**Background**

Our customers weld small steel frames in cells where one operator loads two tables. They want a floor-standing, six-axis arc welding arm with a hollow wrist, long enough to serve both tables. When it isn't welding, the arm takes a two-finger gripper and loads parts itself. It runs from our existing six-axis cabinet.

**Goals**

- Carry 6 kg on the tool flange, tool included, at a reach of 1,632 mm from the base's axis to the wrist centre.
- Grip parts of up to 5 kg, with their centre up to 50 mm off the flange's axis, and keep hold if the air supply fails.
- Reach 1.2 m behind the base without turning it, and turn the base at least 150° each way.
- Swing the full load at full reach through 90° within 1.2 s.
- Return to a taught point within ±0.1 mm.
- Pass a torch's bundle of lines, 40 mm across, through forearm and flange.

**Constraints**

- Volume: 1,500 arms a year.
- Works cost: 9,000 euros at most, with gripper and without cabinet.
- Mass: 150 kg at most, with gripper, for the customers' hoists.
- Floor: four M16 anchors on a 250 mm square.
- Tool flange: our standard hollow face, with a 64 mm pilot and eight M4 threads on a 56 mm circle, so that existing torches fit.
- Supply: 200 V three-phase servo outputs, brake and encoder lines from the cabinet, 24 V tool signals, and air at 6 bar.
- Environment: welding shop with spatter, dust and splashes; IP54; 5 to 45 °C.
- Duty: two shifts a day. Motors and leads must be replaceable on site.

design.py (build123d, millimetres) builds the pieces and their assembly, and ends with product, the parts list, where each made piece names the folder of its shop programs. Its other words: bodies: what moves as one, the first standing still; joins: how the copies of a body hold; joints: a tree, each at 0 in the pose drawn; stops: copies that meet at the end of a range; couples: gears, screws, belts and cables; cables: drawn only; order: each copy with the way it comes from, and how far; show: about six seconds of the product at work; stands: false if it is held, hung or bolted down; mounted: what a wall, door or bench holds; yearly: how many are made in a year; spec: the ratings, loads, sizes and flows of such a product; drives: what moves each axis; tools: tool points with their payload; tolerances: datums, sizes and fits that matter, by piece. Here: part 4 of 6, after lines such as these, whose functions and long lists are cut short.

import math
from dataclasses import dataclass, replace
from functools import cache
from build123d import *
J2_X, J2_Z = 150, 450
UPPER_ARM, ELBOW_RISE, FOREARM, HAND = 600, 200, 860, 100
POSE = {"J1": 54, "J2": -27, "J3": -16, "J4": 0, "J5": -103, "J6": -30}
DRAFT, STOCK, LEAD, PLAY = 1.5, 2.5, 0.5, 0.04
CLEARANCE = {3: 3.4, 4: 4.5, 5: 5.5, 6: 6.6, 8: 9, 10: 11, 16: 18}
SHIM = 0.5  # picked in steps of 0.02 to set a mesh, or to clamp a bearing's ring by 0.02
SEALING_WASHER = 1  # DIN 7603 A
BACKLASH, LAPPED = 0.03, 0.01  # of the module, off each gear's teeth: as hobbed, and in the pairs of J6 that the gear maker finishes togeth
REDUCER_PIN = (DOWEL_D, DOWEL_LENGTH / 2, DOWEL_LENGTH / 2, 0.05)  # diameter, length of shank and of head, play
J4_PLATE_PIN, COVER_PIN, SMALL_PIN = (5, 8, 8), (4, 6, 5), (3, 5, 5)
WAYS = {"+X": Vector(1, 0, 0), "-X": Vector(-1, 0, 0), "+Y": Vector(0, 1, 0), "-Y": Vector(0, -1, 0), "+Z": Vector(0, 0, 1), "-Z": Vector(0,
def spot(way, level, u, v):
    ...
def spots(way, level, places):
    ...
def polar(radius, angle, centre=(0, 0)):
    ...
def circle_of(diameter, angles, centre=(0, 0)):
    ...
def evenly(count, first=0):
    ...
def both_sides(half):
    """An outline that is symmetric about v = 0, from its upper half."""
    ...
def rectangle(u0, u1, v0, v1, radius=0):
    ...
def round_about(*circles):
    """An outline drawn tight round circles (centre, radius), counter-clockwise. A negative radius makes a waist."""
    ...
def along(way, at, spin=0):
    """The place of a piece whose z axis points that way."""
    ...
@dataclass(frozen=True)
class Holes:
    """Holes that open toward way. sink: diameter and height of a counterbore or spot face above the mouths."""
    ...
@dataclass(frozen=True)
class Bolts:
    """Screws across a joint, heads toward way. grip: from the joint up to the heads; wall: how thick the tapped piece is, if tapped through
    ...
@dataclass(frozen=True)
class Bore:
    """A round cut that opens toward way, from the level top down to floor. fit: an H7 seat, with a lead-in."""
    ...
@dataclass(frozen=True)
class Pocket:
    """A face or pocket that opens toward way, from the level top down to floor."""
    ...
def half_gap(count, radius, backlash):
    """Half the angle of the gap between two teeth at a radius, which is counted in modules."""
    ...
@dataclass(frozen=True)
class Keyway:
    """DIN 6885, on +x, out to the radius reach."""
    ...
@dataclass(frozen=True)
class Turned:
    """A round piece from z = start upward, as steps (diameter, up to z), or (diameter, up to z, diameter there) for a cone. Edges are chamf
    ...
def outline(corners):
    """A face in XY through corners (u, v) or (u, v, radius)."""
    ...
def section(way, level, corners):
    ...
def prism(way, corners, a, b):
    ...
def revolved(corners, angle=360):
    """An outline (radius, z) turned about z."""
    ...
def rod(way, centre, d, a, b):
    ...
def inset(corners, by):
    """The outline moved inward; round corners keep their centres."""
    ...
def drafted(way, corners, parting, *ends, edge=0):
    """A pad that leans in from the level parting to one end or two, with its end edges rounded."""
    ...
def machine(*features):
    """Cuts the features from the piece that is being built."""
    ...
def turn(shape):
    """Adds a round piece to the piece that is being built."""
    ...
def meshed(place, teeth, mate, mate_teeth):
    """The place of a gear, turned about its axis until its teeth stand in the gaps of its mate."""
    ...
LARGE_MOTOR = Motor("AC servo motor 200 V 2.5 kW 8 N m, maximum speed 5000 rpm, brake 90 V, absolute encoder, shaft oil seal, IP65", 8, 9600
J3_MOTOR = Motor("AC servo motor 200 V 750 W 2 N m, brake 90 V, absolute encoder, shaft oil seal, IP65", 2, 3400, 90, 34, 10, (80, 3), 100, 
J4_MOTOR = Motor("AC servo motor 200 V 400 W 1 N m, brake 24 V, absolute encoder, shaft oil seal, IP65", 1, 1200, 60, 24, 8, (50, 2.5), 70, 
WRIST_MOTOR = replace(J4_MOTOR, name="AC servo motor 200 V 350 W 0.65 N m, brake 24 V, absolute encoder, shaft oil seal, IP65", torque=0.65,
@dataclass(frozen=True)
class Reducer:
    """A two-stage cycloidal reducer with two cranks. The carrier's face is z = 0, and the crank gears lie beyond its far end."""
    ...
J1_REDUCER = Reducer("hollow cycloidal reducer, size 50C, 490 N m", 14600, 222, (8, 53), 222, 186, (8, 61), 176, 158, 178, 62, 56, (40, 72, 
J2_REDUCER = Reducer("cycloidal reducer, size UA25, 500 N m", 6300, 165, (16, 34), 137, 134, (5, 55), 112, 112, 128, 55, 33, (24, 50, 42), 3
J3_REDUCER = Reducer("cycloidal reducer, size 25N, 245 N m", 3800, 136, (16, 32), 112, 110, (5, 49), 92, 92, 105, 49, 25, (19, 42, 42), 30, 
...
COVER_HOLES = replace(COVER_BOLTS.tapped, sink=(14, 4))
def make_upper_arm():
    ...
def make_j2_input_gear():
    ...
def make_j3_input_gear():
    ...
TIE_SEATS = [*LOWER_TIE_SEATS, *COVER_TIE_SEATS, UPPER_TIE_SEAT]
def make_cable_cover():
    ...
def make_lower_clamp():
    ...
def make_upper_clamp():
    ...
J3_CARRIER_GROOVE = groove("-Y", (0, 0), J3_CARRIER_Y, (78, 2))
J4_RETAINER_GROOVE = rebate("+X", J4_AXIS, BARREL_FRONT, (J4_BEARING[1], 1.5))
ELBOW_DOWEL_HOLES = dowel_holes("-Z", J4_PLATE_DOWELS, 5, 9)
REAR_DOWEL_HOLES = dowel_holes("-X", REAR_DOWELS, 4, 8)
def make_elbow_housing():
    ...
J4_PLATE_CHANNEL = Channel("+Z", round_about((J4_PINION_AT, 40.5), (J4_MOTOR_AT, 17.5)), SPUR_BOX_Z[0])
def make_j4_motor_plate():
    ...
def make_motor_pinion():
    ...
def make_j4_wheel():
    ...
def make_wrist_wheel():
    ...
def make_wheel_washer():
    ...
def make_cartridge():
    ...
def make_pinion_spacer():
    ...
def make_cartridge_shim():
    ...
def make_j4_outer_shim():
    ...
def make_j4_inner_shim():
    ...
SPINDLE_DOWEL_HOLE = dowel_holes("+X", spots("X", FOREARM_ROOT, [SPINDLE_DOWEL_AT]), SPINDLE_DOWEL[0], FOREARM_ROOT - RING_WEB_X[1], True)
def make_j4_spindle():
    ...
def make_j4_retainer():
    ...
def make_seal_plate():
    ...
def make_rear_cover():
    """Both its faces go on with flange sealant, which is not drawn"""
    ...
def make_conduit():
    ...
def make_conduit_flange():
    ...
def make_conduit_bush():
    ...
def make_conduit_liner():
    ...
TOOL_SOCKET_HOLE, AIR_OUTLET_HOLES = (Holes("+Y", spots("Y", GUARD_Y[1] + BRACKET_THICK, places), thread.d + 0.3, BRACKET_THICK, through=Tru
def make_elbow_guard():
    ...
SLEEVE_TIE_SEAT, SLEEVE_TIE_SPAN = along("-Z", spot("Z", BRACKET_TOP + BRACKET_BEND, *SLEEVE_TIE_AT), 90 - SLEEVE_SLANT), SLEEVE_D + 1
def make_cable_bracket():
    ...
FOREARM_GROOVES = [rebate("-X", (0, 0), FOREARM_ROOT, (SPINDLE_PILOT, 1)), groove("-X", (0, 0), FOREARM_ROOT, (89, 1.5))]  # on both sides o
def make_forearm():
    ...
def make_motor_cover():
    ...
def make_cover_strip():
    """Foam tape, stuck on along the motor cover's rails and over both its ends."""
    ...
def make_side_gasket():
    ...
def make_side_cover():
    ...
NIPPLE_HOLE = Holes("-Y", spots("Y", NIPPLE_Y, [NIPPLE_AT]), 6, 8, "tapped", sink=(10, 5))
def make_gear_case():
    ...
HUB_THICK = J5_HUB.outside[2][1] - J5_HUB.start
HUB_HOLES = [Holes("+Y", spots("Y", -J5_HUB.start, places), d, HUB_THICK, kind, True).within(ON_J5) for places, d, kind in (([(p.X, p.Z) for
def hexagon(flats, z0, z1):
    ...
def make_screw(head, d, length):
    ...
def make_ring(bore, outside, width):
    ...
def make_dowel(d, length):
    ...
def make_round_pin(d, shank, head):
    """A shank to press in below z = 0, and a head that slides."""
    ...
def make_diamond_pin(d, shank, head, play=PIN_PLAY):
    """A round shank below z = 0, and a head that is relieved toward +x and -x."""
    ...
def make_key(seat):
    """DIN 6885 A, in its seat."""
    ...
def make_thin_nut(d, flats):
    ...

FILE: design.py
def make_laid_o_ring(channel):
    path = section(channel.way, (channel.top + channel.floor) / 2, channel.corners).outer_wire()
    with BuildPart() as ring:
        sweep(Plane(path @ 0, z_dir=path % 0) * Face(Wire.make_circle(channel.cord / 2)), path)
    return ring.part


@cache
def make_o_ring(bore, cord):
    with BuildPart() as ring:
        Torus((bore + cord) / 2, cord / 2)
    return ring.part


@cache
def make_lip_seal(bore, outside, width):
    """Its open side, which faces the oil, is up."""
    r, far = bore / 2, outside / 2
    with BuildPart() as seal:
        revolve(Plane.XZ * outline([(far, 0), (far, width), (far - 1, width), (far - 1, 1.2), (r + 1.4, 1.2), (r + 1.2, width - 0.6), (r - 0.3, width - 1), (r - 0.3, width - 1.6), (r + 0.4, width - 2.4), (r + 0.4, 0)]), Axis.Z)
    return seal.part


def race(radius, middle, half):
    """The track of a bearing's rolling elements, in a face at that radius."""
    return [(radius, middle - half), (radius - 0.3 * half, middle - 0.4 * half), (radius - 0.3 * half, middle + 0.4 * half), (radius, middle + half)]


@cache
def make_bearing(size, ring):
    """The "inner" ring, the "outer" one with its rolling elements and shields, or the "whole" bearing."""
    bore, outside, width = size
    split, rim, half = bore / 2 + 0.16 * (outside - bore), outside / 2 - 0.14 * (outside - bore), 0.2 * width
    shielded = [(rim, width - 0.3), (rim, width), (outside / 2 - 0.3, width), (outside / 2, width - 0.3), (outside / 2, 0.3), (outside / 2 - 0.3, 0), (rim, 0), (rim, 0.3)]
    corners = {
        "inner": [(bore / 2, 0.3), (bore / 2 + 0.3, 0), (split, 0), *race(split, width / 2, half), (split, width), (bore / 2 + 0.3, width), (bore / 2, width - 0.3)],
        "outer": [(split + 0.05, 0.3), *race(split + 0.05, width / 2, half), (split + 0.05, width - 0.3), *shielded],
        "whole": [(split, 0.3), (split, 0), (bore / 2, 0), (bore / 2, width), (split, width), (split, width - 0.3), *shielded],
    }
    with BuildPart() as bearing:
        revolve(Plane.XZ * outline(corners[ring]), Axis.Z)
    return bearing.part


@cache
def make_buffer(d=BUFFER_D, seat=BUFFER_SEAT, height=BUFFER_HEIGHT):
    with BuildPart() as buffer:
        turn(Turned(seat, [(d, seat + height)], [(STOP_D - 0.6, seat + height)], 1))
    return buffer.part


def make_sight_glass(thread, rim, depth):
    with BuildPart() as glass:
        turn(Turned(-depth, [(thread, 0), (rim, 4)]))
        machine(Bore("+Z", (0, 0), thread - 3, 2.5, 4), Bore("-Z", (0, 0), thread - 5, 1, -depth))
        machine(*(Pocket("+Z", rectangle(x - 3, x + 3, -1.5, 1.5), 2.5, 4) for x in (-rim / 2 + 1.5, rim / 2 - 1.5)))  # slots for the key
    return glass.part


@cache
def make_cable_tie(span=TIE_SPAN, depth=TIE_DEPTH, bow=1.5):
    half = span / 2 + TIE_THICK / 2
    loop = [(-half, -depth - TIE_THICK, bow), (half, -depth - TIE_THICK, bow), (half, TIE_THICK, 1.5), (-half, TIE_THICK, 1.5)]
    with BuildPart() as tie:
        add(prism("Y", loop, -TIE_WIDTH / 2, TIE_WIDTH / 2))
        add(prism("Y", inset(loop, TIE_THICK), -TIE_WIDTH, TIE_WIDTH), mode=Mode.SUBTRACT)
        add(prism("Y", rectangle(half - 0.5, half + 4, bow - depth + 0.5, bow - depth + 6.5, 0.8), -3.5, 3.5))
    return tie.part


def make_pipe_grommet():
    """Split rubber, pressed into the foot of the pipe's extension: it grips every lead, so that J1's twist stays off the connectors."""
    with BuildPart() as grommet:
        turn(PIPE_GROMMET)
        add([rod("Z", at, d, PIPE_GROMMET.start, PIPE_GROMMET.end) for d, at in TURRET_LEADS + TRUNK_LEADS], mode=Mode.SUBTRACT)
    return grommet.part


NOTCH_SEAT = Location(Plane(spot("X", 0, *J4_AXIS), x_dir=WAYS["+X"], z_dir=(0, *polar(1, NOTCH_ANGLE))))
NOTCH_LEAD_X = BARREL_REAR + 4.5


def make_notch_grommet():
    """Split rubber, which the rear cover squeezes round the wrist motors' four leads."""
    with BuildPart() as grommet:
        add(prism("Z", rectangle(BARREL_REAR - 0.3, NOTCH_FLOOR, -NOTCH_HALF - 0.2, NOTCH_HALF + 0.2), *NOTCH_GROMMET_R))
        add([rod("Z", (NOTCH_LEAD_X, -lane), d, *NOTCH_GROMMET_R) for d, lane in zip(WRIST_LEADS, NOTCH_LANES)], mode=Mode.SUBTRACT)
    return grommet.part


def make_lead_sleeve():
    """Shrunk round the conduit and the four leads on it."""
    inside = round_about(((0, 0), CONDUIT_D / 2 + 0.02), *((polar((CONDUIT_D + SMALL_POWER_D) / 2, a), SMALL_POWER_D / 2) for a in LEAD_ANGLES))
    with BuildPart() as sleeve:
        add(prism("Z", inset(inside, -LEAD_SLEEVE_WALL), *LEAD_SLEEVE_X))
        add(prism("Z", inside, *LEAD_SLEEVE_X), mode=Mode.SUBTRACT)
    return sleeve.part


def make_motor_tie():
    """Round a power lead, an encoder lead and the cable stand's web between two slots."""
    web, t = MOTOR_TIE_SPAN / 2 - 1.5, BRACKET_THICK
    inside = round_about(((web, -t), 0.2), ((web, 0), 0.2), *((at, d / 2) for d, at in MOTOR_TIE_LEADS[::-1]), ((-web, 0), 0.2), ((-web, -t), 0.2))
    with BuildPart() as tie:
        with BuildSketch():
            add(outline(inset(inside, -TIE_THICK)))
            with Locations((web + 1.5, 3.5)):
                RectangleRounded(6, 4.5, 0.8)
            add(outline(inside), mode=Mode.SUBTRACT)
        extrude(amount=TIE_WIDTH / 2, both=True)
    return tie.part


CLIP_THREAD = Holes("-Z", (ORIGIN,), CLIP_BOLTS.d, CLIP_BOLTS.wall, "tapped", True)


@cache
def make_lead_clip():
    """A P-clip, its ear on z = 0 with a nut on it."""
    loop = (CLIP_EAR, CLIP_LOOP)
    with BuildPart() as clip:
        add([rod("X", loop, 2 * CLIP_LOOP, -6, 6), prism("Z", rectangle(-6, 6, -6, CLIP_EAR), 0, 2), hexagon(8, 2, CLIP_BOLTS.wall)])
        add(rod("X", loop, CLIP_D, -6, 6), mode=Mode.SUBTRACT)
        machine(CLIP_THREAD)
    return clip.part


def make_grease_nipple():
    """DIN 3405 A, flush, with a funnel for a needle nozzle."""
    with BuildPart() as nipple:
        add([hexagon(7, 0, 3), rod("Z", (0, 0), NIPPLE_HOLE.d, -6.5, 0)])
        add(revolved([(0, 1), (0.8, 1), (2.5, 3), (0, 3)]), mode=Mode.SUBTRACT)
    return nipple.part


# ================================================================ bought fittings of the connector panel: z points out of it
# Four Han-Modular inserts: one each for the phases of J1 and J2 with four of the brakes' contacts, one for the phases of J3 to J6, and one for the encoders.
# Rows of contacts, as count, pitch, place in the module, diameter
MODULE_PITCH, POWER_MODULE = 14.6, [(2, 11, -4, 2.5), (3, 11, 0, 5), (2, 11, 4, 2.5)]
MODULES = [POWER_MODULE, POWER_MODULE, [(6, 5, -3, 2.5), (6, 5, 3, 2.5)], [(8, 3.4, -4, 1.5), (9, 3.4, 0, 1.5), (8, 3.4, 4, 1.5)]]
CONTACT_ROWS = [(count, pitch, MODULE_PITCH * (k - (len(MODULES) - 1) / 2) + y, d) for k, rows in enumerate(MODULES) for count, pitch, y, d in rows]


def make_main_connector():
    """Han 16B bulkhead housing with its insert and locking lever."""
    with BuildPart() as housing:
        add(prism("Z", rectangle(-21.5, 21.5, -56.5, 56.5, 5), 0, 4))
        add([prism("Z", rectangle(-20, 20, -45.5, 45.5, 4), 4, 28), prism("Z", rectangle(-17, 17, -42, 42, 2), -14, 0)])
        add(prism("Z", rectangle(-17, 17, -42, 42, 2), 18, 28), mode=Mode.SUBTRACT)
        add([prism("X", rectangle(y - 7, y + 7, 8, 34, 6), 20, 23) for y in (-30, 30)] + [rod("Y", (24, 30), 7, -36, 36)])
        machine(*(Holes("+Z", spots("Z", 18, [(pitch * (k - (count - 1) / 2), y) for k in range(count)]), d, 8, through=True) for count, pitch, y, d in CONTACT_ROWS))
        machine(MAIN_PLUG_BOLTS.clear.within(MAIN_PLUG_SEAT))
    return housing.part


TOOL_PLUG_D, TOOL_PLUG_Z = 26, (10, 18)  # the thread for a plug's ring


@cache
def make_round_connector():
    with BuildPart() as socket:
        turn(Turned(-10, [(20, 0), (30, 4), (TOOL_PLUG_D, TOOL_PLUG_Z[1])], [(0, 8), (20, TOOL_PLUG_Z[1])]))
    return socket.part


@cache
def make_air_fitting():
    with BuildPart() as fitting:
        turn(Turned(-9, [(10, 0), (12, 20), (14, 22)], [(6, 22)]))
        add(hexagon(15, 0, 7) - rod("Z", (0, 0), 6, 0, 7))
    return fitting.part


CELLS_AT = [(x * CELL_PITCH / 2, y * CELL_PITCH / 2) for x in (-1, 1) for y in (-1, 1)]


def make_battery_case():
    with BuildPart() as case:
        add(prism("Z", rectangle(-40.5, 40.5, -36, 36, 4), 0, 6))
        add(prism("Z", rectangle(-29.5, 29.5, -29.5, 29.5, 7), 3 - CELL_LENGTH, 0))
        machine(*(Bore("+Z", at, CELL_D + 0.2, 6 - CELL_LENGTH, 6) for at in CELLS_AT))
        machine(BATTERY_BOLTS.clear.within(BATTERY_SEAT), BATTERY_LID_BOLTS.tapped.within(BATTERY_SEAT))
    return case.part


def make_battery_lid():
    with BuildPart() as lid:
        add(prism("Z", both_sides([(-40.5, 20, 4), (-29, 22, 2), (-29, 34, 3), (29, 34, 3), (29, 22, 2), (40.5, 20, 4)]), 6, 11))
        machine(BATTERY_LID_BOLTS.clear.within(BATTERY_SEAT))
    return lid.part


@cache
def make_cell():
    with BuildPart() as cell:
        turn(Turned(0, [(CELL_D, CELL_LENGTH - 1.5), (7, CELL_LENGTH)]))
    return cell.part


# ================================================================ bought motors
def motor_octagon(flats, flat):
    a, b = flats / 2, flat / 2
    return [(x, y, 0.03 * flats) for x, y in ((a, -b), (a, b), (b, a), (-b, a), (-a, b), (-a, -b), (-b, -a), (b, -a))]


@cache
def make_motor_housing(m):
    half, (bore, outside, width) = m.square / 2, m.bearing
    with BuildPart() as housing:
        add(prism("Z", rectangle(-half, half, -half, half, 0.08 * m.square), -m.flange, 0))
        add(prism("Z", motor_octagon(m.square - 0.4, m.flat), -m.body, -m.flange))
        add(rod("Z", (0, 0), m.pilot[0] - 0.02, 0, m.pilot[1]))
        for z in (-m.flange - 0.16 * m.square, 0.06 * m.square - m.body):  # seams of the end shields
            add(prism("Z", motor_octagon(m.square + 4, m.flat + 2), z - 0.8, z) - prism("Z", inset(motor_octagon(m.square - 0.4, m.flat), 0.6), z - 1, z + 1), mode=Mode.SUBTRACT)
        add([m.socket(0), *(along("-Z", at) * make_screw("ISO4762", 3, 0.06 * m.square + 1) for at in m.cap_screws)])
        room, seat, way = 0.42 * m.square, outside / 2, bore / 2 + 0.3
        front, rear = m.bearings
        add(revolved([(0, 5), (way, 5), (way, front + width), (seat, front + width), (seat, front), (room, front), (room, rear + width), (seat, rear + width), (seat, rear), (room, rear), (room, 3 - m.body), (way, 3 - m.body), (way, -m.body), (0, -m.body)]), mode=Mode.SUBTRACT)
        machine(Bore("+Z", (0, 0), m.seal[1], m.pilot[1] - m.seal[2], m.pilot[1]))
        machine(groove("+Z", (0, 0), 0, m.o_ring), Holes("+Z", spots("Z", 0, m.corners((0, 0))), CLEARANCE[m.screw], m.flange, through=True))
    return housing.part


@cache
def make_stator(m):
    front, rear = m.bearings[0] - 2, m.bearings[1] + m.bearing[2] + 2
    bore, back, head = 0.25 * m.square, 0.42 * m.square, 0.08 * m.square
    with BuildPart() as stator:
        revolve(Plane.XZ * outline([(bore, rear + head), (bore + 1, rear + head), (bore + 1, rear, 2), (back - 2, rear, 2), (back - 2, rear + head), (back, rear + head), (back, front - head), (back - 2, front - head), (back - 2, front, 2), (bore + 1, front, 2), (bore + 1, front - head), (bore, front - head)]), Axis.Z)
    return stator.part


@cache
def make_rotor(m):
    bore, width, head = m.bearing[0], m.bearing[2], 0.08 * m.square + 2
    front, rear = m.bearings[0], m.bearings[1] + width
    steps = [(0.4 * m.cap, -m.body - 4), (bore - 0.1, rear), (bore + 3, rear + head), (m.square / 2 - 1, front - head), (bore + 3, front), (bore - 0.1, m.shoulder), (m.shaft, m.shaft_end)]
    with BuildPart() as rotor:
        turn(Turned(-m.body - 5, steps, lead=0.3))
        add(prism("X", rectangle(-m.key / 2, m.key / 2, m.shoulder + 2, m.shaft_end - 5.5, m.key / 2), 0.35 * m.shaft, m.shaft / 2 + 0.42 * m.key))
        machine(m.end_thread)
    return rotor.part


@cache
def make_brake(m):
    """Coil body, then the friction disc between armature and plate."""
    r, hub, top, foot = 0.42 * m.square, m.bearing[0] / 2 + 0.3, m.bearings[1] - 1, 3 - m.body
    with BuildPart() as brake:
        revolve(Plane.XZ * outline([(hub, foot), (r, foot), (r, top - 6), (r - 3, top - 6), (r - 3, top - 3), (r - 1, top - 3), (r - 1, top), (hub, top)]), Axis.Z)
    return brake.part


@cache
def make_encoder(m):
    """The board that reads the disc on the shaft's end, on its ring."""
    r, z = m.cap / 2 - 5, -m.body
    with BuildPart() as encoder:
        revolve(Plane.XZ * outline([(0, z - 7.6), (r, z - 7.6), (r, z), (r - 3, z), (r - 3, z - 6), (0, z - 6)]), Axis.Z)
        add([prism("Z", rectangle(x - 4, x + 4, -5, 5), z - 9.6, z - 7.6) for x in (-8, 8)])
    return encoder.part


@cache
def make_encoder_cap(m):
    with BuildPart() as cap:
        add(drafted("Z", motor_octagon(m.cap, 0.5 * m.cap), -m.body, -m.length, edge=0.025 * m.cap))
        add(drafted("Z", motor_octagon(max(m.cap + 2, 0.82 * m.square), 0.45 * m.square), -m.body, -m.body - 0.06 * m.square, edge=0.015 * m.square))
        add(m.socket(1))
        add(rod("Z", (0, 0), m.cap - 8, 2.5 - m.length, -m.body), mode=Mode.SUBTRACT)
        machine(Holes("-Z", m.cap_screws, CLEARANCE[3], 0.06 * m.square, through=True, sink=(7.5, m.length - m.body)))
    return cap.part


@cache
def make_motor_plug(size):
    """A right-angle plug with a threaded ring. z points away from the motor, and the lead leaves toward +x."""
    with BuildPart() as plug:
        turn(Turned(0, [(size + 5, 12), (size + 1, 14 + size)], [(size, 8), (0, 14 + size)], 1))
        add(rod("X", (0, 13 + size / 2), size - 1, 0, 1.5 * size))
    return plug.part


# ================================================================ bought reducers
def post(r, middle, grown=0):
    """The section of one of the two posts that tie the carrier's halves together."""
    near, far, half = r.posts[0] - grown, r.posts[1] + grown, r.posts[2] + math.degrees(grown / r.posts[0])
    inner, outer = ([polar(radius, middle + a) for a in (-half, 0, half)] for radius in (near, far))
    return Face(Wire([Edge.make_three_point_arc(*outer), Edge.make_line(outer[2], inner[2]), Edge.make_three_point_arc(*inner[::-1]), Edge.make_line(inner[0], outer[0])]))


def make_reducer_case(r, *holes):
    (low, high), race_r, pin_r, pin = r.disc_room, r.race / 2, *r.pin
    outside = [(r.waist / 2, r.case[0]), (r.waist / 2, r.flange[0]), (r.outside / 2, r.flange[0]), (r.outside / 2, r.flange[1]), (r.pilot / 2 - 0.01, r.flange[1]), (r.pilot / 2 - 0.01, r.case[1] - LEAD), (r.pilot / 2 - LEAD, r.case[1])]
    lip = min(race_r, r.crank_radius + r.gear.tip / 2) - 0.5
    inside = [(lip, r.case[1]), (lip, r.case[1] - 2), (race_r, r.case[1] - 2), (race_r, high), (pin_r + 0.3, high), (pin_r + 0.3, low), (race_r, low), (race_r, r.case[0])]
    with BuildPart() as case:
        revolve(Plane.XZ * outline(list(dict.fromkeys(outside[2 * (r.waist == r.outside):] + inside))), Axis.Z)
        add([rod("Z", at, 2 * pin, low, high) for at in circle_of(2 * pin_r, evenly(r.pins))])
        machine(groove("+Z", (0, 0), r.flange[1], r.o_ring), *holes)
    return case.part


def make_carrier(r, *features):
    (low, high), journal, hole, width = r.disc_room, r.journal / 2, r.hole / 2, r.bearing_width
    foot = [(r.carrier / 2 - LEAD, 0), (r.carrier / 2 - 0.01, LEAD), (r.carrier / 2 - 0.01, r.case[0] - 0.5), (journal, r.case[0] - 0.5)]
    with BuildPart() as carrier:
        revolve(Plane.XZ * outline([(hole, 0), *(foot if r.carrier > r.journal else [foot[0], (journal, LEAD)]), *race(journal, low - width / 2, 2), (journal, low), (hole, low)]), Axis.Z)
        add([Solid.extrude(Pos(0, 0, low) * post(r, a), (0, 0, high - low)) for a in (90, 270)])
        revolve(Plane.XZ * outline([(hole, high), (journal, high), *race(journal, high + width / 2, 2), (journal, r.length), (hole, r.length)]), Axis.Z)
        machine(*(Bore("+Z", (side * r.crank_radius, 0), r.eccentric[0] - 5.9, 5.9, r.length) for side in (1, -1)), *features)
    return carrier.part


@cache
def make_crank(r):
    (d, throw), (first, second, width) = r.eccentric, r.discs
    with BuildPart() as crank:
        turn(Turned(6, [(d - 6, r.gear.z0), (r.gear.tip, r.gear.z1)], lead=0))
        machine(r.gear)
        add([rod("Z", (side * throw, 0), d, z, z + width) for side, z in ((1, first), (-1, second))])
    return crank.part


@cache
def make_disc(r):
    """It has one lobe less than the case has pins."""
    (d, throw), (pin_r, pin), n = r.eccentric, r.pin, r.pins

    def lobe(turned):
        centre = Vector(polar(pin_r, turned)) - Vector(polar(throw, n * turned))
        return centre - (Vector(polar(pin_r, turned)) - Vector(polar(n * throw, n * turned))).normalized() * (pin + 0.15)

    rim = [Edge.make_spline([lobe((k + j / 16) * 360 / (n - 1)) for j in range(17)]) for k in range(n - 1)]
    holes = [post(r, a, throw + 0.3).outer_wire() for a in (90, 270)] + [Wire.make_circle(r.hole / 2 + throw + 0.5)] + [Pos(side * r.crank_radius, 0) * Wire.make_circle(d / 2 + 0.05) for side in (1, -1)]
    with BuildPart() as disc:
        extrude(Face(Wire(rim), holes), r.discs[2], dir=(0, 0, 1))
    return disc.part


@cache
def make_main_bearing(r):
    """The outer ring and its balls. The inner track is ground into the carrier."""
    bore, width = r.journal / 2 + 0.05, r.bearing_width
    with BuildPart() as bearing:
        revolve(Plane.XZ * outline([(bore, 0.3), *race(bore, width / 2, 2), (bore, width - 0.3), (bore + 2, width - 0.3), (bore + 2, width), (r.race / 2, width), (r.race / 2, 0), (bore + 2, 0), (bore + 2, 0.3)]), Axis.Z)
    return bearing.part


J1_CARRIER_FEATURES = [J1_CARRIER_BOLTS.clear.within(J1_SEAT), PIPE_BOLTS.tapped.within(J1_SEAT), Bore("-Z", (0, 0), 76, PIPE.outside[0][1], 0, fit=True), Bore("+Z", (0, 0), CENTRE_BEARING[1], CENTRE_GEAR_Z - BASE_TOP, J1_REDUCER.length), Bore("+Z", (0, 0), 70, CENTRE_GEAR_Z - BASE_TOP - 2, CENTRE_GEAR_Z - BASE_TOP), Holes("-Z", spots("Z", 0, [J1_DRAIN_AT]), GREASE_D, J1_REDUCER.disc_room[0], through=True)]
J1_CASE_HOLES, J2_CASE_HOLES, J3_CASE_HOLES = J1_CASE_BOLTS.tapped.within(J1_SEAT), J2_CASE_BOLTS.clear.within(J2_CASE_SEAT), J3_CASE_BOLTS.clear.within(J3_CASE_SEAT)
J2_CARRIER_HOLES, J3_CARRIER_HOLES = J2_CARRIER_BOLTS.tapped.within(J2_SEAT), J3_CARRIER_BOLTS.tapped.within(J3_SEAT)
CARRIER_CLOCKING = [facing(hole).within(seat) for hole, seat in ((J1_CARRIER_DOWEL, J1_SEAT), (J2_CARRIER_DOWEL, J2_SEAT), (J3_CARRIER_DOWEL, J3_SEAT))]
CASE_CLOCKING = [facing(hole).within(seat) for hole, seat in ((J1_CASE_DOWEL, J1_SEAT), (J2_CASE_DOWEL, J2_CASE_SEAT), (J3_CASE_DOWEL, J3_CASE_SEAT))]


# ================================================================ bought hypoid and mitre gears, lapped in pairs
# A gear maker cuts the hypoid sets, which no machine of this shop can. They are drawn as their pitch faces, without teeth
def make_hypoid_pinion(head, z0, z1, coupled=False):
    """A pinion for the cartridge: with a keyed seat for a wheel, or with a nut and a hexagon for the drive shaft."""
    steps = [(10, CARTRIDGE_END), (13.5, CARTRIDGE_END + 3), (10, z0), (2 * head, z1)]
    with BuildPart() as pinion:
        turn(Turned(6 if coupled else 0.5, steps, lead=0.3))
        if coupled:
            add(hexagon(DRIVE_HEX - PLAY, -3, 6) & revolved([(0, -3), (1.5, -3), (4, -0.5), (4, 6), (0, 6)]))  # pointed, to find its socket
        else:
            machine(WHEEL_BOLT.tapped, KEY_SEAT)
    return pinion.part


def make_j4_ring():
    bore, (rear, front), face = J4_REAR_SEAL[0] / 2 + 0.05, RING_WEB_X, J4_PINION_AT[0] + J4_PINION_HEAD[0] + HYPOID_PLAY
    with BuildPart() as ring:
        revolve(Plane.XZ * outline([(bore, rear), (45.3, rear), (46, face), (62, face), (62, 140), (47.5, 144), (47.5, J4_BEARING_X - SHIM), (45.02, J4_BEARING_X - SHIM), (45.02, front), (bore + 0.5, front), (bore, front - 0.5)]), Axis.Z)
        machine(FOREARM_BOLTS.clear.within(ON_X), dowel_holes("+Z", spots("Z", front, [SPINDLE_DOWEL_AT]), SPINDLE_DOWEL[0], front - rear, True))
    return ring.part

def make_j5_ring():
    with BuildPart() as ring:
        revolve(Plane.XZ * outline([(17.02, 76), (17.5, 75.5), (35.05, 75.5), (35.05, 74 + SHIM), (37.3, 74 + SHIM), (37.3, 75), (40, 75), (40, J5_RING_Z), (28, J5_RING_Z), (27.5, 79), (17.02, 79)]), Axis.Z)
        machine(HEAD_BOLTS.clear.within(ON_J5), RING_BOLTS.clear.within(ON_J5), *(replace(holes, depth=HUB_THICK + RING_BOLTS.grip) for holes in HUB_HOLES[1:]))
    return ring.part


def make_j6_ring():
    with BuildPart() as ring:
        revolve(Plane.XZ * outline([(6, HUB_END + SHIM), (8.5, HUB_END + SHIM), (8.5, HUB_END + 1), (11, HUB_END + 1), (11, J6_RING_Z + 2), (27.5, J6_RING_Z + 2), (28, J6_RING_Z), (40, J6_RING_Z), (40, J6_RING_END - 1), (11, J6_RING_END - 1), (11, J6_RING_END), (6, J6_RING_END)]), Axis.Z)
        machine(Keyway(4, 7.8, HUB_END, J6_RING_END))
    return ring.part


@cache
def make_mitre_gear():
    """Straight bevel teeth that run to the apex at z = 0, with a gap on +x."""
    m, pitch, virtual, toe = MITRE_MODULE / math.sqrt(2), MITRE_MODULE * MITRE_TEETH / 2, MITRE_TEETH * math.sqrt(2), 0.7
    heel = lambda up, across=0: Vector(pitch + up * m, across, pitch - up * m)
    flank = [heel(up, (pitch + up * m) * math.tan(math.radians(half_gap(virtual, virtual / 2 + up, LAPPED) * math.sqrt(2)))) for up in (-1.25, -0.6, 0, 0.6, 1.2)]
    rim = flank + [Vector(p.X, -p.Y, p.Z) for p in reversed(flank)]
    gap = Solid.make_loft([Wire.make_polygon([p * size for p in rim]) for size in (toe - 0.08, 1.04)], ruled=True)
    corners = [(p.X, p.Z) for p in (heel(-2) * toe, heel(1) * toe, heel(1), heel(-2))]
    with BuildPart() as gear:
        revolve(Plane.XZ * outline([(MITRE_BORE / 2, corners[0][1]), *corners, (9, corners[-1][1]), (9, MITRE_BACK), (MITRE_BORE / 2 + 0.2, MITRE_BACK), (MITRE_BORE / 2, MITRE_BACK - 0.2)]), Axis.Z)
        add([Rot(0, 0, a) * gap for a in evenly(MITRE_TEETH)], mode=Mode.SUBTRACT)
        machine(replace(PINION_KEYWAY, z0=0, z1=MITRE_BACK))
    return gear.part


# ================================================================ bought gripper
JAW_FOOT, RACK_PINION_R = (12, 41), 4
GRIPPER_PORTS = [Holes("-X", spots("X", GRIPPER_X, GRIPPER_AIR_AT), 5, 6, "tapped"), Holes("-X", spots("X", GRIPPER_X, [(0, 0)]), 8, 8, "tapped", fine=1)]  # two air ports, and the socket of the switches


def jaw_guide(play):
    """The jaw's T-shaped foot, as (x, z)."""
    return both_sides([(GRIPPER_END - 10 - play, 12 + play), (GRIPPER_END - 4 + play, 12 + play), (GRIPPER_END - 4 + play, 9 + play), (GRIPPER_END + play, 9 + play)])


def make_gripper_body():
    y, z = GRIPPER_HALF
    with BuildPart() as body:
        add(prism("Z", both_sides([(GRIPPER_X, y - 12, 3), (GRIPPER_X + 14, y, 3), (GRIPPER_END, y, 2)]), -z, z))
        add([prism("Y", jaw_guide(0.05), side * (JAW_FOOT[0] - JAW_STROKE), side * JAW_FOOT[1]) for side in (1, -1)], mode=Mode.SUBTRACT)
        add(prism("Y", rectangle(GRIPPER_END - 16.05, GRIPPER_END - 10, -8.05, 8.05), -JAW_FOOT[1], JAW_FOOT[1]), mode=Mode.SUBTRACT)  # room for the racks
        add(rod("X", (0, 0), 4.05, GRIPPER_END - 22, GRIPPER_END - 16), mode=Mode.SUBTRACT)
        machine(GRIPPER_BOLTS.tapped, *GRIPPER_PORTS)
    return body.part


@cache
def make_jaw():
    with BuildPart() as jaw:
        add(prism("Y", jaw_guide(0), *JAW_FOOT))
        add(prism("Y", rectangle(GRIPPER_END - 16, GRIPPER_END - 10, RACK_PINION_R + 0.05, 8), -6, JAW_FOOT[1]))  # rack
        add(prism("Y", rectangle(GRIPPER_END, JAW_END, -9, 9), *JAW_Y))
        machine(FINGER_BOLTS.tapped)
    return jaw.part


@cache
def make_gripper_fitting():
    with BuildPart() as fitting:
        turn(Turned(-4, [(GRIPPER_PORTS[0].d, 0), (FITTING_D - 0.5, FITTING_LENGTH - 3), (8, FITTING_LENGTH - 1.5), (FITTING_D, FITTING_LENGTH)], [(2.5, 10), (HOSE_D, FITTING_LENGTH)], 0.3))
        add(hexagon(FITTING_D, 0, 5) - rod("Z", (0, 0), 2.5, 0, 5))
    return fitting.part


def make_gripper_plug():
    with BuildPart() as plug:
        turn(Turned(-6, [(GRIPPER_PORTS[1].d, 0), (FITTING_D, 22), (FITTING_D - 1, GRIPPER_PLUG_LENGTH)]))
    return plug.part


def make_rack_pinion():
    with BuildPart() as pinion:
        turn(Turned(GRIPPER_END - 21.9, [(4, GRIPPER_END - 16), (2 * RACK_PINION_R, GRIPPER_END - 10.1)], lead=0.3))
    return pinion.part


BASE = Rot(0, 0, -90)
TURRET = BASE * Rot(0, 0, POSE["J1"])
ARM = TURRET * Pos(J2_X, 0, J2_Z) * Rot(0, POSE["J2"], 0)
ELBOW = ARM * Pos(0, 0, UPPER_ARM) * Rot(0, -POSE["J3"], 0)
FORE = ELBOW * Pos(0, 0, ELBOW_RISE) * Rot(POSE["J4"], 0, 0)
GEARBOX = FORE * WRIST
HEAD = GEARBOX * Rot(0, -POSE["J5"], 0)
TOOL = HEAD * Rot(POSE["J6"], 0, 0)
FRAMES = {"base": BASE, "turret": TURRET, "upper arm": ARM, "elbow": ELBOW, "forearm": FORE, "wrist head": HEAD, "flange": TOOL}


@dataclass(frozen=True)
class Stage:
    """A reducer in its place, its case turned about the carrier by the joint's angle."""

    r: Reducer
    carrier: Location
    turned: float

    @property
    def case(self):
        return self.carrier * Rot(0, 0, self.turned)

    @property
    def cranks(self):
        return [self.carrier * Pos(side * self.r.crank_radius, 0) * Rot(0, 0, self.r.pins * self.turned) for side in (1, -1)]

    @property
    def discs(self):
        return [self.carrier * Pos(*polar(side * self.r.eccentric[1], self.r.pins * self.turned), z) * Rot(0, 0, 90 - 90 * side) for side, z in zip((1, -1), self.r.discs)]

    @property
    def bearings(self):
        return [self.case * Pos(0, 0, z) for z in (self.r.disc_room[0] - self.r.bearing_width, self.r.disc_room[1])]

    @property
    def seal(self):
        return self.case * Pos(0, 0, self.r.case[0])

    @property
    def o_ring(self):
        return self.case * Pos(0, 0, self.r.flange[1] - 0.75)


def upside_down(width):
    return Pos(0, 0, width) * Rot(180, 0, 0)


J1, J2, J3 = Stage(J1_REDUCER, BASE * J1_SEAT, POSE["J1"]), Stage(J2_REDUCER, TURRET * J2_SEAT, -POSE["J2"]), Stage(J3_REDUCER, ELBOW * J3_SEAT, -POSE["J3"])
CENTRE = meshed(BASE * Pos(0, 0, CENTRE_GEAR_Z), CENTRE_SMALL.count, J1.cranks[0], J1_REDUCER.gear.count)
CENTRE_TOP = CENTRE * Pos(0, 0, CENTRE_GEAR.end - CENTRE_BEARING[2])
CARTRIDGES = [ELBOW * J4_CARTRIDGE, GEARBOX * J5_CARTRIDGE, GEARBOX * J6_CARTRIDGE]
SHAFT = FORE * along("+X", spot("X", DRIVE_SHAFT_X, *J5_PINION_AT))
WHEELS = [CARTRIDGES[0], SHAFT, CARTRIDGES[2]]
IDLER_AXIS = HEAD * along("+X", (0, IDLER_Y, 0), 180)
CROSS = HEAD * ON_J5 * Rot(0, 0, 180 / MITRE_TEETH)
MITRES = [IDLER_AXIS, CROSS * Pos(0, 0, -IDLER_Y)]
JAWS = [TOOL, TOOL * Rot(180, 0, 0)]
PINION_BEARINGS = [seat * Pos(0, 0, z) for seat in CARTRIDGES for z in (WHEEL_HUB, CARTRIDGE_END - PINION_BEARING[2])]
CROSS_BEARINGS = [CROSS * Pos(0, 0, z) for z in CROSS_BEARING_Z]
WHEEL_WASHERS = [*(wheel * Pos(0, 0, -WHEEL_WASHER.end) for wheel in WHEELS), CROSS * along("+Z", CROSS_BOLT.heads[0]) * Pos(0, 0, -WHEEL_WASHER.end)]
STOP_SEATS = [frame * along(bolts.way, at) for frame, bolts in ((TURRET, J2_BUFFER_BOLTS), (ELBOW, J3_BUFFER_BOLT)) for at in bolts.joint]
POST = BASE * Pos(BASE_STOP_BOLT.joint[0])
REDUCER_DOWELS = [("Base", BASE, J1_CARRIER_DOWEL, J1_SEAT), ("Turret", TURRET, J1_CASE_DOWEL, J1_SEAT), ("Turret", TURRET, J2_CARRIER_DOWEL, J2_SEAT), ("Upper arm", ARM, J2_CASE_DOWEL, J2_CASE_SEAT), ("Upper arm", ARM, J3_CASE_DOWEL, J3_CASE_SEAT), ("Elbow housing", ELBOW, J3_CARRIER_DOWEL, J3_SEAT)]

# Motors J1 to J6, each turned so that its sockets face its leads, and their rotors, each turned until its pinion meshes.
MOTORS = [LARGE_MOTOR, LARGE_MOTOR, J3_MOTOR, J4_MOTOR, WRIST_MOTOR, WRIST_MOTOR]
MOTOR_BODIES = ["turret", "turret", "elbow", "elbow", "forearm", "forearm"]
MOTOR_SEATS = [along("-Z", spot("Z", DECK, *J1_MOTOR_AT), 180), along("-Y", (J2_X, J2_MOTOR_Y, J2_Z), -90), along("-Y", (0, J3_MOTOR_Y, 0), 180), along("+Z", spot("Z", J4_PLATE_Z, *J4_MOTOR_AT), 90), along("+X", spot("X", J5_MOTOR_X, *J5_MOTOR_AT), 90), along("+X", spot("X", FOREARM_END, *J6_MOTOR_AT), 180)]
SEATS = [FRAMES[body] * seat for body, seat in zip(MOTOR_BODIES, MOTOR_SEATS)]
MESHES = [(J1_PINION_TEETH, CENTRE, CENTRE_LARGE), (J2_INPUT_TEETH, J2.cranks[0], J2_REDUCER.gear), (J3_INPUT_TEETH, J3.cranks[0], J3_REDUCER.gear), *((PINION_TEETH, *wheel) for wheel in zip(WHEELS, (J4_WHEEL_TEETH, WRIST_WHEEL_TEETH, WRIST_WHEEL_TEETH)))]
ROTORS = [meshed(seat, pinion.count, wheel, teeth.count) for seat, (pinion, wheel, teeth) in zip(SEATS, MESHES)]
PLUG_SEATS = [[seat * along("+X", m.socket_at(k) + (2, 0, 0), spin) for k, spin in enumerate(spins)] for m, seat, spins in zip(MOTORS, MOTOR_SEATS, ((90, 180), (180, 180), (180, 180)))]
PLUGS = [[FRAMES[body] * pair[k] for body, pair in zip(MOTOR_BODIES, PLUG_SEATS)] for k in (0, 1)]
TOOL_PLUG = ELBOW * along("+Y", TOOL_SOCKET_HOLE.mouths[0], -105) * Pos(0, 0, TOOL_PLUG_Z[0])


def draw_bolt(level, d, length, head="ISO4762"):
    return Bolts("+Z", (Vector(0, 0, level),), d, length, 0, head=head)


# name: the screws' pattern, then the body and the frame of each use of it
SCREWS = {
    "Panel screw": (PANEL_BOLTS, ("base", BASE)),
    "Floor plate screw": (FLOOR_BOLTS, ("base", BASE)),
    "Main connector screw": (MAIN_PLUG_BOLTS, ("base", BASE)),
    "Battery case screw": (BATTERY_BOLTS, ("base", BASE)),
    "Battery lid screw": (BATTERY_LID_BOLTS, ("base", BASE)),
    "Earth screw": (Bolts("-X", EARTH_HOLE.mouths, 6, 12, 1.6), ("base", BASE)),
    "Panel earth screw": (PANEL_EARTH, ("base", BASE)),
    "Base stop bolt": (BASE_STOP_BOLT, ("base", BASE)),
    "J1 drain plug": (J1_DRAIN_PLUG, ("base", BASE)),
    "Pipe screw": (PIPE_BOLTS, ("base", BASE)),
    "J1 carrier bolt": (J1_CARRIER_BOLTS, ("base", BASE)),
    "J1 case bolt": (J1_CASE_BOLTS, ("turret", TURRET)),
    "Turret stop bolt": (TURRET_STOP_BOLT, ("turret", TURRET)),
    "J1 grease plug": (J1_GREASE_PLUG, ("turret", TURRET)),
    "J1 outlet plug": (J1_OUTLET_PLUG, ("turret", TURRET)),
    "J1 pinion screw": (draw_bolt(J1_PINION.end + 2, 6, 20), ("J1 rotor", ROTORS[0])),
    "J1 motor bolt": (J1_MOTOR_BOLTS, ("turret", TURRET)),
    "Cable stand screw": (STAND_BOLTS, ("turret", TURRET)),
    "J2 carrier bolt": (J2_CARRIER_BOLTS, ("turret", TURRET)),
    "J2 buffer bolt": (J2_BUFFER_BOLTS, ("turret", TURRET)),
    "J2 inlet plug": (J2_INLET_PLUG, ("turret", TURRET)),
    "J2 draw bolt": (draw_bolt(J2_GEAR.end, 6, 70), ("J2 rotor", ROTORS[1])),
    "J2 motor bolt": (J2_MOTOR_BOLTS, ("turret", TURRET)),
    "J2 case bolt": (J2_CASE_BOLTS, ("upper arm", ARM)),
    "J3 case bolt": (J3_CASE_BOLTS, ("upper arm", ARM)),
    "J2 grease plug": (J2_GREASE_PLUGS, ("upper arm", ARM)),
    "J3 grease plug": (J3_GREASE_PLUG, ("upper arm", ARM)),
    "Cable cover screw": (COVER_BOLTS, ("upper arm", ARM)),
    "J3 carrier bolt": (J3_CARRIER_BOLTS, ("elbow", ELBOW)),
    "J3 buffer bolt": (J3_BUFFER_BOLT, ("elbow", ELBOW)),
    "J3 inlet plug": (J3_INLET_PLUG, ("elbow", ELBOW)),
    "J3 draw bolt": (draw_bolt(J3_GEAR.end, 5, 65), ("J3 rotor", ROTORS[2])),
    "J3 motor bolt": (J3_MOTOR_BOLTS, ("elbow", ELBOW)),
    "Cartridge screw": (CARTRIDGE_BOLTS, *zip(MOTOR_BODIES[3:], CARTRIDGES)),
    "Wheel screw": (WHEEL_BOLT, *zip(("J4 pinion", "J5 pinion", "J6 pinion"), WHEELS)),
    "Pinion screw": (draw_bolt(MOTOR_PINION.end + 1, 4, 10, "ISO7380"), *zip(("J4 rotor", "J5 rotor", "J6 rotor"), ROTORS[3:])),
    "J4 motor screw": (J4_MOTOR_BOLTS, ("elbow", ELBOW)),
    "J4 plate screw": (J4_PLATE_BOLTS, ("elbow", ELBOW)),
    "J4 retainer screw": (J4_RETAINER_BOLTS, ("elbow", ELBOW)),
    "Seal plate screw": (SEAL_PLATE_BOLTS, ("elbow", ELBOW)),
    "Rear cover screw": (REAR_COVER_BOLTS, ("elbow", ELBOW)),
    "Conduit screw": (CONDUIT_BOLTS, ("elbow", ELBOW)),
    "Guard screw": (GUARD_BOLTS, ("elbow", ELBOW)),
    "Bracket screw": (BRACKET_BOLTS, ("elbow", ELBOW)),
    "J4 fill plug": (J4_FILL_PLUG, ("elbow", ELBOW)),
    "J4 drain plug": (J4_DRAIN_PLUG, ("elbow", ELBOW)),
    "Forearm bolt": (FOREARM_BOLTS, ("forearm", FORE)),
    "Motor cover screw": (MOTOR_COVER_BOLTS, ("forearm", FORE)),
    "Side cover screw": (SIDE_COVER_BOLTS, ("forearm", FORE)),
    "Forearm plug": (SIDE_PLUG, ("forearm", FORE)),
    "Lead clip screw": (CLIP_BOLTS, ("forearm", FORE)),
    "J5 motor screw": (J5_MOTOR_BOLTS, ("forearm", FORE)),
    "Gear case screw": (CASE_BOLTS, ("forearm", FORE)),
    "Case lid screw": (LID_BOLTS, ("forearm", FORE)),
    "Case lid plug": (LID_PLUG, ("forearm", FORE)),
    "J6 motor screw": (J6_MOTOR_BOLTS, ("forearm", FORE)),
    "J6 plate screw": (J6_PLATE_BOLTS, ("forearm", FORE)),
    "Wrist bolt": (WRIST_BOLTS, ("forearm", FORE)),
    "Outer wrist bolt": (OUTER_WRIST_BOLT, ("forearm", FORE)),
    "J5 retainer screw": (J5_RETAINER_BOLTS, ("forearm", GEARBOX)),
    "Wrist cover screw": (WRIST_COVER_BOLTS, ("forearm", GEARBOX)),
    "Wrist vent plug": (WRIST_VENT, ("forearm", GEARBOX)),
    "Wrist inlet plug": (WRIST_INLETS, ("forearm", GEARBOX)),
    "Wrist outlet plug": (WRIST_OUTLET, ("forearm", GEARBOX)),
    "Cross shaft screw": (CROSS_BOLT, ("cross shaft", CROSS)),
    "Head bolt": (HEAD_BOLTS, ("wrist head", HEAD)),
    "Ring screw": (RING_BOLTS, ("wrist head", HEAD)),
    "Head plate screw": (HEAD_PLATE_BOLTS, ("wrist head", HEAD)),
    "Nose screw": (NOSE_BOLTS, ("wrist head", HEAD)),
    "Nose cap screw": (CAP_BOLTS, ("wrist head", HEAD)),
    "Nose plug": (NOSE_PLUG, ("wrist head", HEAD)),
    "Adapter screw": (ADAPTER_BOLTS, ("flange", TOOL)),
    "Gripper screw": (GRIPPER_BOLTS, ("flange", TOOL)),
    "Finger screw": (FINGER_BOLTS, *zip(("left jaw", "right jaw"), JAWS)),
}


def screws(name):
    bolts, *uses = SCREWS[name]
    return [frame * along(bolts.way, head) * make_screw(bolts.head, bolts.d, bolts.length) for _, frame in uses for head in bolts.heads]


# One for each port: the name of its plug, and which of them it is.
PORTS = {d: [(name, k) for name, (bolts, *_) in SCREWS.items() if name.endswith("plug") and bolts.grip and bolts.d == d for k in range(len(bolts.joint))] for d in (5, 6, 8)}


def sealing_washers(d):
    uses = [(*SCREWS[name], k) for name, k in PORTS[d]]
    return [frame * along(bolts.way, bolts.joint[k]) * make_ring(d + 0.2, d + 3.9, SEALING_WASHER) for bolts, (_, frame), k in uses]


def o_ring_in(frame, groove):
    return frame * along(groove.way, spot(groove.way, (groove.top + groove.floor) / 2, *groove.centre)) * make_o_ring(*groove.o_ring)


def at_holes(frame, holes, piece, deep=0):
    return [frame * along(holes.way, mouth) * Pos(0, 0, -deep) * piece for mouth in holes.mouths]

def clocking(holes, pivot=None):
    """The place of a diamond pin in the last hole, with x pointing away from the pivot, or from the round dowel in the first."""
    way, out = WAYS[holes.way], holes.mouths[-1] - (pivot.position if pivot else holes.mouths[0])
    return Location(Plane(holes.mouths[-1], x_dir=out - way * out.dot(way), z_dir=way))


def several(places, piece):
    return [place * piece for place in places]


def motor_bearings(*axes):
    return [SEATS[k] * Pos(0, 0, z) * make_bearing(MOTORS[k].bearing, "whole") for k in axes for z in MOTORS[k].bearings]


def motor_seals(*axes):
    return [SEATS[k] * Pos(0, 0, MOTORS[k].pilot[1] - MOTORS[k].seal[2]) * make_lip_seal(*MOTORS[k].seal) for k in axes]


def motor_o_rings(*axes):
    return [SEATS[k] * Pos(0, 0, -0.375 * MOTORS[k].o_ring[1]) * make_o_ring(*MOTORS[k].o_ring) for k in axes]


if __name__ == "__main__":
    assembly = Compound(
        children=[
            BASE * make_base(),  # Base-1
            BASE * make_floor_plate(),  # Floor plate-1
            o_ring_in(BASE, FLOOR_GROOVE),  # Floor O-ring-1
            BASE * RATING_SEAT * make_rating_plate(),  # Rating plate-1
            BASE * make_connector_panel(),  # Connector panel-1
            BASE * make_panel_gasket(),  # Panel gasket-1
            BASE * MAIN_PLUG_SEAT * make_main_connector(),  # Main connector-1
            *at_holes(BASE, PANEL_THREADS[0], make_round_connector()),  # Tool connector
            *at_holes(ELBOW, TOOL_SOCKET_HOLE, make_round_connector()),  # Tool socket
            TOOL_PLUG * make_motor_plug(TOOL_PLUG_D),  # Tool plug-1
            *[*at_holes(BASE, PANEL_THREADS[1], make_air_fitting()), *at_holes(ELBOW, AIR_OUTLET_HOLES, make_air_fitting())],  # Air fitting
            *[*at_holes(BASE, PANEL_THREADS[0], make_thin_nut(20, 24), PANEL_THICK + 5), *at_holes(ELBOW, TOOL_SOCKET_HOLE, make_thin_nut(20, 24), BRACKET_THICK + 5)],  # Connector nut
            *[*at_holes(BASE, PANEL_THREADS[1], make_thin_nut(10, 16), PANEL_THICK + 5), CARTRIDGES[1] * Pos(0, 0, WHEEL_HUB - 5) * make_thin_nut(10, 16), *at_holes(ELBOW, AIR_OUTLET_HOLES, make_thin_nut(10, 16), BRACKET_THICK + 5)],  # Thin nut
            *at_holes(BASE, EARTH_HOLE, make_ring(6.4, 12, 1.6)),  # Earth washer
            *at_holes(BASE, PANEL_EARTH.tapped, make_ring(4.3, 8, PANEL_EARTH.grip)),  # Earth terminal
            o_ring_in(BASE, BASE_GROOVES[0]),  # Inner base O-ring-1
            o_ring_in(BASE, BASE_GROOVES[1]),  # Outer base O-ring-1
            BASE * BATTERY_SEAT * make_battery_case(),  # Battery case-1
            BASE * BATTERY_SEAT * make_battery_lid(),  # Battery lid-1
            *several([BASE * BATTERY_SEAT * Pos(x, y, 6 - CELL_LENGTH) * (upside_down(CELL_LENGTH) if x * y > 0 else Pos()) for x, y in CELLS_AT], make_cell()),  # Cell
            *several(STOP_SEATS, make_stop_sleeve()),  # Stop sleeve
            POST * make_stop_post(),  # Stop post-1
            POST * make_buffer(POST_BUFFER_D, POST_SEAT, POST_HEIGHT),  # Post buffer-1
            TURRET * make_stop_dog(),  # Stop dog-1
            *at_holes(TURRET, DOG_HOLES[1], make_round_pin(*DOG_DOWEL)),  # Dog dowel
            *several([frame * clocking(hole, seat) for _, frame, hole, seat in REDUCER_DOWELS], make_diamond_pin(*REDUCER_PIN)),  # Reducer dowel
            J1.carrier * make_carrier(J1_REDUCER, *J1_CARRIER_FEATURES, CARRIER_CLOCKING[0]),  # J1 carrier-1
            J1.case * make_reducer_case(J1_REDUCER, J1_CASE_HOLES, CASE_CLOCKING[0]),  # J1 case-1
            *several(J1.cranks, make_crank(J1_REDUCER)),  # J1 crank
            *several(J1.discs, make_disc(J1_REDUCER)),  # J1 disc
            *several(J1.bearings, make_main_bearing(J1_REDUCER)),  # J1 main bearing
            J1.seal * make_lip_seal(J1_REDUCER.journal, J1_REDUCER.race, 4),  # J1 main seal-1
            J1.o_ring * make_o_ring(*J1_REDUCER.o_ring),  # J1 O-ring-1
            CENTRE * make_bearing(CENTRE_BEARING, "outer"),  # Lower centre bearing outer-1
            CENTRE * make_bearing(CENTRE_BEARING, "inner"),  # Lower centre bearing inner-1
            J1.carrier * make_cable_pipe(),  # Cable pipe-1
            J1.carrier * Pos(0, 0, (PIPE.outside[1][1] + PIPE.outside[2][1]) / 2) * make_o_ring(*PIPE_O_RING),  # Pipe O-ring-1
            J1.carrier * make_pipe_extension(),  # Pipe extension-1
            BASE * Pos(0, 0, PIPE_FOOT) * make_pipe_grommet(),  # Pipe grommet-1
            CENTRE * make_centre_gear(),  # Centre gear-1
            CENTRE * make_centre_wheel(),  # Centre wheel-1
            CENTRE * Pos(0, 0, CENTRE_GEAR.end) * make_centre_shim(),  # Centre shim-1
            CENTRE_TOP * make_bearing(CENTRE_BEARING, "outer"),  # Upper centre bearing outer-1
            CENTRE_TOP * make_bearing(CENTRE_BEARING, "inner"),  # Upper centre bearing inner-1
            TURRET * make_turret(),  # Turret-1
            TURRET * along("-Z", (0, 0, DECK)) * make_lip_seal(*PIPE_SEAL),  # Pipe seal-1
            *several(STOP_SEATS, make_buffer()),  # Buffer
            o_ring_in(TURRET, J2_CARRIER_GROOVE),  # J2 carrier O-ring-1
            TURRET * make_cable_stand(),  # Cable stand-1
            *several([TURRET * seat for seat in MOTOR_TIE_SEATS], make_motor_tie()),  # Motor tie
            *several(SEATS[:2], make_motor_housing(LARGE_MOTOR)),  # Large motor housing
            *several(SEATS[:2], make_stator(LARGE_MOTOR)),  # Large motor stator
            *several(ROTORS[:2], make_rotor(LARGE_MOTOR)),  # Large motor rotor
            *motor_bearings(0, 1),  # Large motor bearing
            *motor_seals(0, 1),  # Large motor seal
            *several(SEATS[:2], make_brake(LARGE_MOTOR)),  # Large motor brake
            *several(SEATS[:2], make_encoder(LARGE_MOTOR)),  # Large motor encoder
            *several(SEATS[:2], make_encoder_cap(LARGE_MOTOR)),  # Large motor cap
            *motor_o_rings(0, 1),  # Large motor O-ring
            *several(PLUGS[0], make_motor_plug(LARGE_MOTOR.plugs[0])),  # Power plug
            *several(PLUGS[1], make_motor_plug(LARGE_MOTOR.plugs[1])),  # Encoder plug
            ROTORS[0] * make_j1_pinion(),  # J1 pinion-1
            ROTORS[0] * Pos(0, 0, J1_PINION.end) * make_ring(6.6, 22, 2),  # J1 pinion washer-1
            ROTORS[1] * make_j2_input_gear(),  # J2 input gear-1
            J2.carrier * make_carrier(J2_REDUCER, J2_CARRIER_HOLES, CARRIER_CLOCKING[1]),  # J2 carrier-1
            J2.case * make_reducer_case(J2_REDUCER, J2_CASE_HOLES, CASE_CLOCKING[1]),  # J2 case-1
            *several(J2.cranks, make_crank(J2_REDUCER)),  # J2 crank
            *several(J2.discs, make_disc(J2_REDUCER)),  # J2 disc
            *several(J2.bearings, make_main_bearing(J2_REDUCER)),  # J2 main bearing
            J2.seal * make_lip_seal(J2_REDUCER.journal, J2_REDUCER.race, 4),  # J2 main seal-1
            J2.o_ring * make_o_ring(*J2_REDUCER.o_ring),  # J2 O-ring-1
            ARM * make_upper_arm(),  # Upper arm-1
            *at_holes(ARM, COVER_HOLES, make_ring(6.4, 12, SPACER_LENGTH)),  # Spacer
            ARM * make_lower_clamp(),  # Lower clamp-1
            ARM * make_upper_clamp(),  # Upper clamp-1
            ARM * make_cable_cover(),  # Cable cover-1
            *several([*(TURRET * seat for seat in STAND_TIE_SEATS), *(ARM * seat for seat in TIE_SEATS)], make_cable_tie()),  # Cable tie
            J3.carrier * make_carrier(J3_REDUCER, J3_CARRIER_HOLES, CARRIER_CLOCKING[2]),  # J3 carrier-1
            J3.case * make_reducer_case(J3_REDUCER, J3_CASE_HOLES, CASE_CLOCKING[2]),  # J3 case-1
            *several(J3.cranks, make_crank(J3_REDUCER)),  # J3 crank
            *several(J3.discs, make_disc(J3_REDUCER)),  # J3 disc
            *several(J3.bearings, make_main_bearing(J3_REDUCER)),  # J3 main bearing
            J3.seal * make_lip_seal(J3_REDUCER.journal, J3_REDUCER.race, 4),  # J3 main seal-1
            J3.o_ring * make_o_ring(*J3_REDUCER.o_ring),  # J3 O-ring-1
            ELBOW * make_elbow_housing(),  # Elbow housing-1
            o_ring_in(ELBOW, J3_CARRIER_GROOVE),  # J3 carrier O-ring-1
            SEATS[2] * make_motor_housing(J3_MOTOR),  # J3 motor housing-1
            SEATS[2] * make_stator(J3_MOTOR),  # J3 motor stator-1
            ROTORS[2] * make_rotor(J3_MOTOR),  # J3 motor rotor-1
            *motor_bearings(2),  # J3 motor bearing
            *motor_seals(2),  # J3 motor seal
            SEATS[2] * make_brake(J3_MOTOR),  # J3 motor brake-1
            SEATS[2] * make_encoder(J3_MOTOR),  # J3 motor encoder-1
            SEATS[2] * make_encoder_cap(J3_MOTOR),  # J3 motor cap-1
            *motor_o_rings(2),  # J3 motor O-ring
            ROTORS[2] * make_j3_input_gear(),  # J3 input gear-1
            SEATS[3] * make_motor_housing(J4_MOTOR),  # J4 motor housing-1
            SEATS[3] * make_stator(J4_MOTOR),  # J4 motor stator-1
            ROTORS[3] * make_rotor(J4_MOTOR),  # J4 motor rotor-1
            *motor_bearings(3),  # J4 motor bearing
            *motor_seals(3),  # J4 motor seal
            SEATS[3] * make_brake(J4_MOTOR),  # J4 motor brake-1
            SEATS[3] * make_encoder(J4_MOTOR),  # J4 motor encoder-1
            SEATS[3] * make_encoder_cap(J4_MOTOR),  # J4 motor cap-1
            *motor_o_rings(3, 4, 5),  # Small motor O-ring
            *several(ROTORS[3:], make_motor_pinion()),  # Motor pinion
            *several([rotor * Pos(0, 0, MOTOR_PINION.end) for rotor in ROTORS[3:]], make_ring(4.3, 12, 1)),  # Gear washer
            *several(WHEEL_WASHERS, make_wheel_washer()),  # Wheel washer
            ELBOW * make_j4_motor_plate(),  # J4 motor plate-1
            ELBOW * make_laid_o_ring(J4_PLATE_CHANNEL),  # J4 plate O-ring-1
            at_holes(ELBOW, ELBOW_DOWEL_HOLES, make_dowel(5, 16), 8)[0],  # J4 plate dowel-1
            ELBOW * clocking(ELBOW_DOWEL_HOLES) * make_diamond_pin(*J4_PLATE_PIN),  # J4 plate diamond pin-1
            WHEELS[0] * make_j4_wheel(),  # J4 wheel-1
            *several(WHEELS[1:], make_wrist_wheel()),  # Wrist wheel
            *several(WHEELS, make_key(KEY_SEAT)),  # Wheel key
            *several(CARTRIDGES, make_cartridge()),  # Cartridge
            *several([seat * Pos(0, 0, CARTRIDGE_FLANGE - SHIM) for seat in CARTRIDGES], make_cartridge_shim()),  # Cartridge shim
            *several(CARTRIDGES, make_pinion_spacer()),  # Pinion spacer
            *several(PINION_BEARINGS, make_bearing(PINION_BEARING, "outer")),  # Pinion bearing outer
            *several(PINION_BEARINGS, make_bearing(PINION_BEARING, "inner")),  # Pinion bearing inner
            CARTRIDGES[0] * make_hypoid_pinion(*J4_PINION_HEAD),  # J4 hypoid pinion-1
            FORE * ON_X * make_j4_ring(),  # J4 hypoid ring-1
            FORE * ON_X * make_j4_spindle(),  # J4 spindle-1
            *at_holes(FORE, SPINDLE_DOWEL_HOLE, make_dowel(*SPINDLE_DOWEL), SPINDLE_DOWEL[1] - SPINDLE_DOWEL_OUT),  # Spindle dowel
            ELBOW * ON_J4 * Pos(0, 0, J4_BEARING_X) * make_bearing(J4_BEARING, "outer"),  # J4 bearing outer-1
            FORE * ON_X * Pos(0, 0, J4_BEARING_X) * make_bearing(J4_BEARING, "inner"),  # J4 bearing inner-1
            *several([ELBOW * ON_J4 * Pos(0, 0, J4_BEARING_X + z) for z in (-SHIM, J4_BEARING[2])], make_j4_outer_shim()),  # J4 outer shim
            FORE * ON_X * Pos(0, 0, J4_BEARING_X - SHIM) * make_j4_inner_shim(),  # J4 inner shim-1
            ELBOW * ON_J4 * make_j4_retainer(),  # J4 retainer-1
            o_ring_in(ELBOW, J4_RETAINER_GROOVE),  # J4 retainer O-ring-1
            ELBOW * along("-X", spot("X", RETAINER_FRONT, *J4_AXIS)) * make_lip_seal(*J4_FRONT_SEAL),  # J4 front seal-1
            ELBOW * ON_J4 * make_seal_plate(),  # Seal plate-1
            ELBOW * ON_J4 * Pos(0, 0, SEAL_PLATE.inside[0][1]) * make_lip_seal(*J4_REAR_SEAL),  # J4 rear seal-1
            ELBOW * ON_J4 * Pos(0, 0, (SEAL_PLATE.outside[1][1] + SEAL_PLATE.outside[2][1]) / 2) * make_o_ring(SEAL_PLATE.outside[2][0] - 0.5, 2),  # Seal plate O-ring-1
            ELBOW * NOTCH_SEAT * make_notch_grommet(),  # Notch grommet-1
            ELBOW * make_rear_cover(),  # Rear cover-1
            ELBOW * ON_J4 * make_conduit(),  # Conduit-1
            ELBOW * ON_J4 * make_conduit_flange(),  # Conduit flange-1
            ELBOW * ON_J4 * make_lead_sleeve(),  # Lead sleeve-1
            at_holes(ELBOW, REAR_DOWEL_HOLES, make_dowel(4, 12), REAR_DOWEL_HOLES.depth - 1)[0],  # Rear cover dowel-1
            ELBOW * clocking(REAR_DOWEL_HOLES) * make_diamond_pin(*COVER_PIN),  # Rear cover diamond pin-1
            *at_holes(ELBOW, SIGHT_GLASS_HOLE, make_sight_glass(20, 27, 9)),  # J4 sight glass
            ELBOW * make_elbow_guard(),  # Elbow guard-1
            ELBOW * make_cable_bracket(),  # Cable bracket-1
            ELBOW * SLEEVE_TIE_SEAT * make_cable_tie(SLEEVE_TIE_SPAN, BRACKET_THICK + SLEEVE_D, SLEEVE_D / 2),  # Sleeve tie-1
            FORE * make_forearm(),  # Forearm-1
            o_ring_in(FORE, FOREARM_GROOVES[0]),  # Inner forearm O-ring-1
            o_ring_in(FORE, FOREARM_GROOVES[1]),  # Outer forearm O-ring-1
            FORE * ON_X * make_conduit_bush(),  # Conduit bush-1
            FORE * ON_X * make_conduit_liner(),  # Conduit liner-1
            FORE * ON_X * Pos(0, 0, CONDUIT_BUSH.start) * make_lip_seal(*PIPE_SEAL),  # Conduit seal-1
            *several([FORE * Pos(at) for at in CLIP_BOLTS.joint], make_lead_clip()),  # Lead clip
            FORE * make_motor_cover(),  # Motor cover-1
            FORE * make_cover_strip(),  # Cover strip-1
            FORE * make_side_cover(),  # Side cover-1
            FORE * make_side_gasket(),  # Side gasket-1
            *several(SEATS[4:], make_motor_housing(WRIST_MOTOR)),  # Wrist motor housing
            *several(SEATS[4:], make_stator(WRIST_MOTOR)),  # Wrist motor stator
            *several(ROTORS[4:], make_rotor(WRIST_MOTOR)),  # Wrist motor rotor
            *motor_bearings(4, 5),  # Wrist motor bearing
            *motor_seals(4, 5),  # Wrist motor seal
            *several(SEATS[4:], make_brake(WRIST_MOTOR)),  # Wrist motor brake
            *several(SEATS[4:], make_encoder(WRIST_MOTOR)),  # Wrist motor encoder
            *several(SEATS[4:], make_encoder_cap(WRIST_MOTOR)),  # Wrist motor cap
            FORE * make_gear_case(),  # Gear case-1
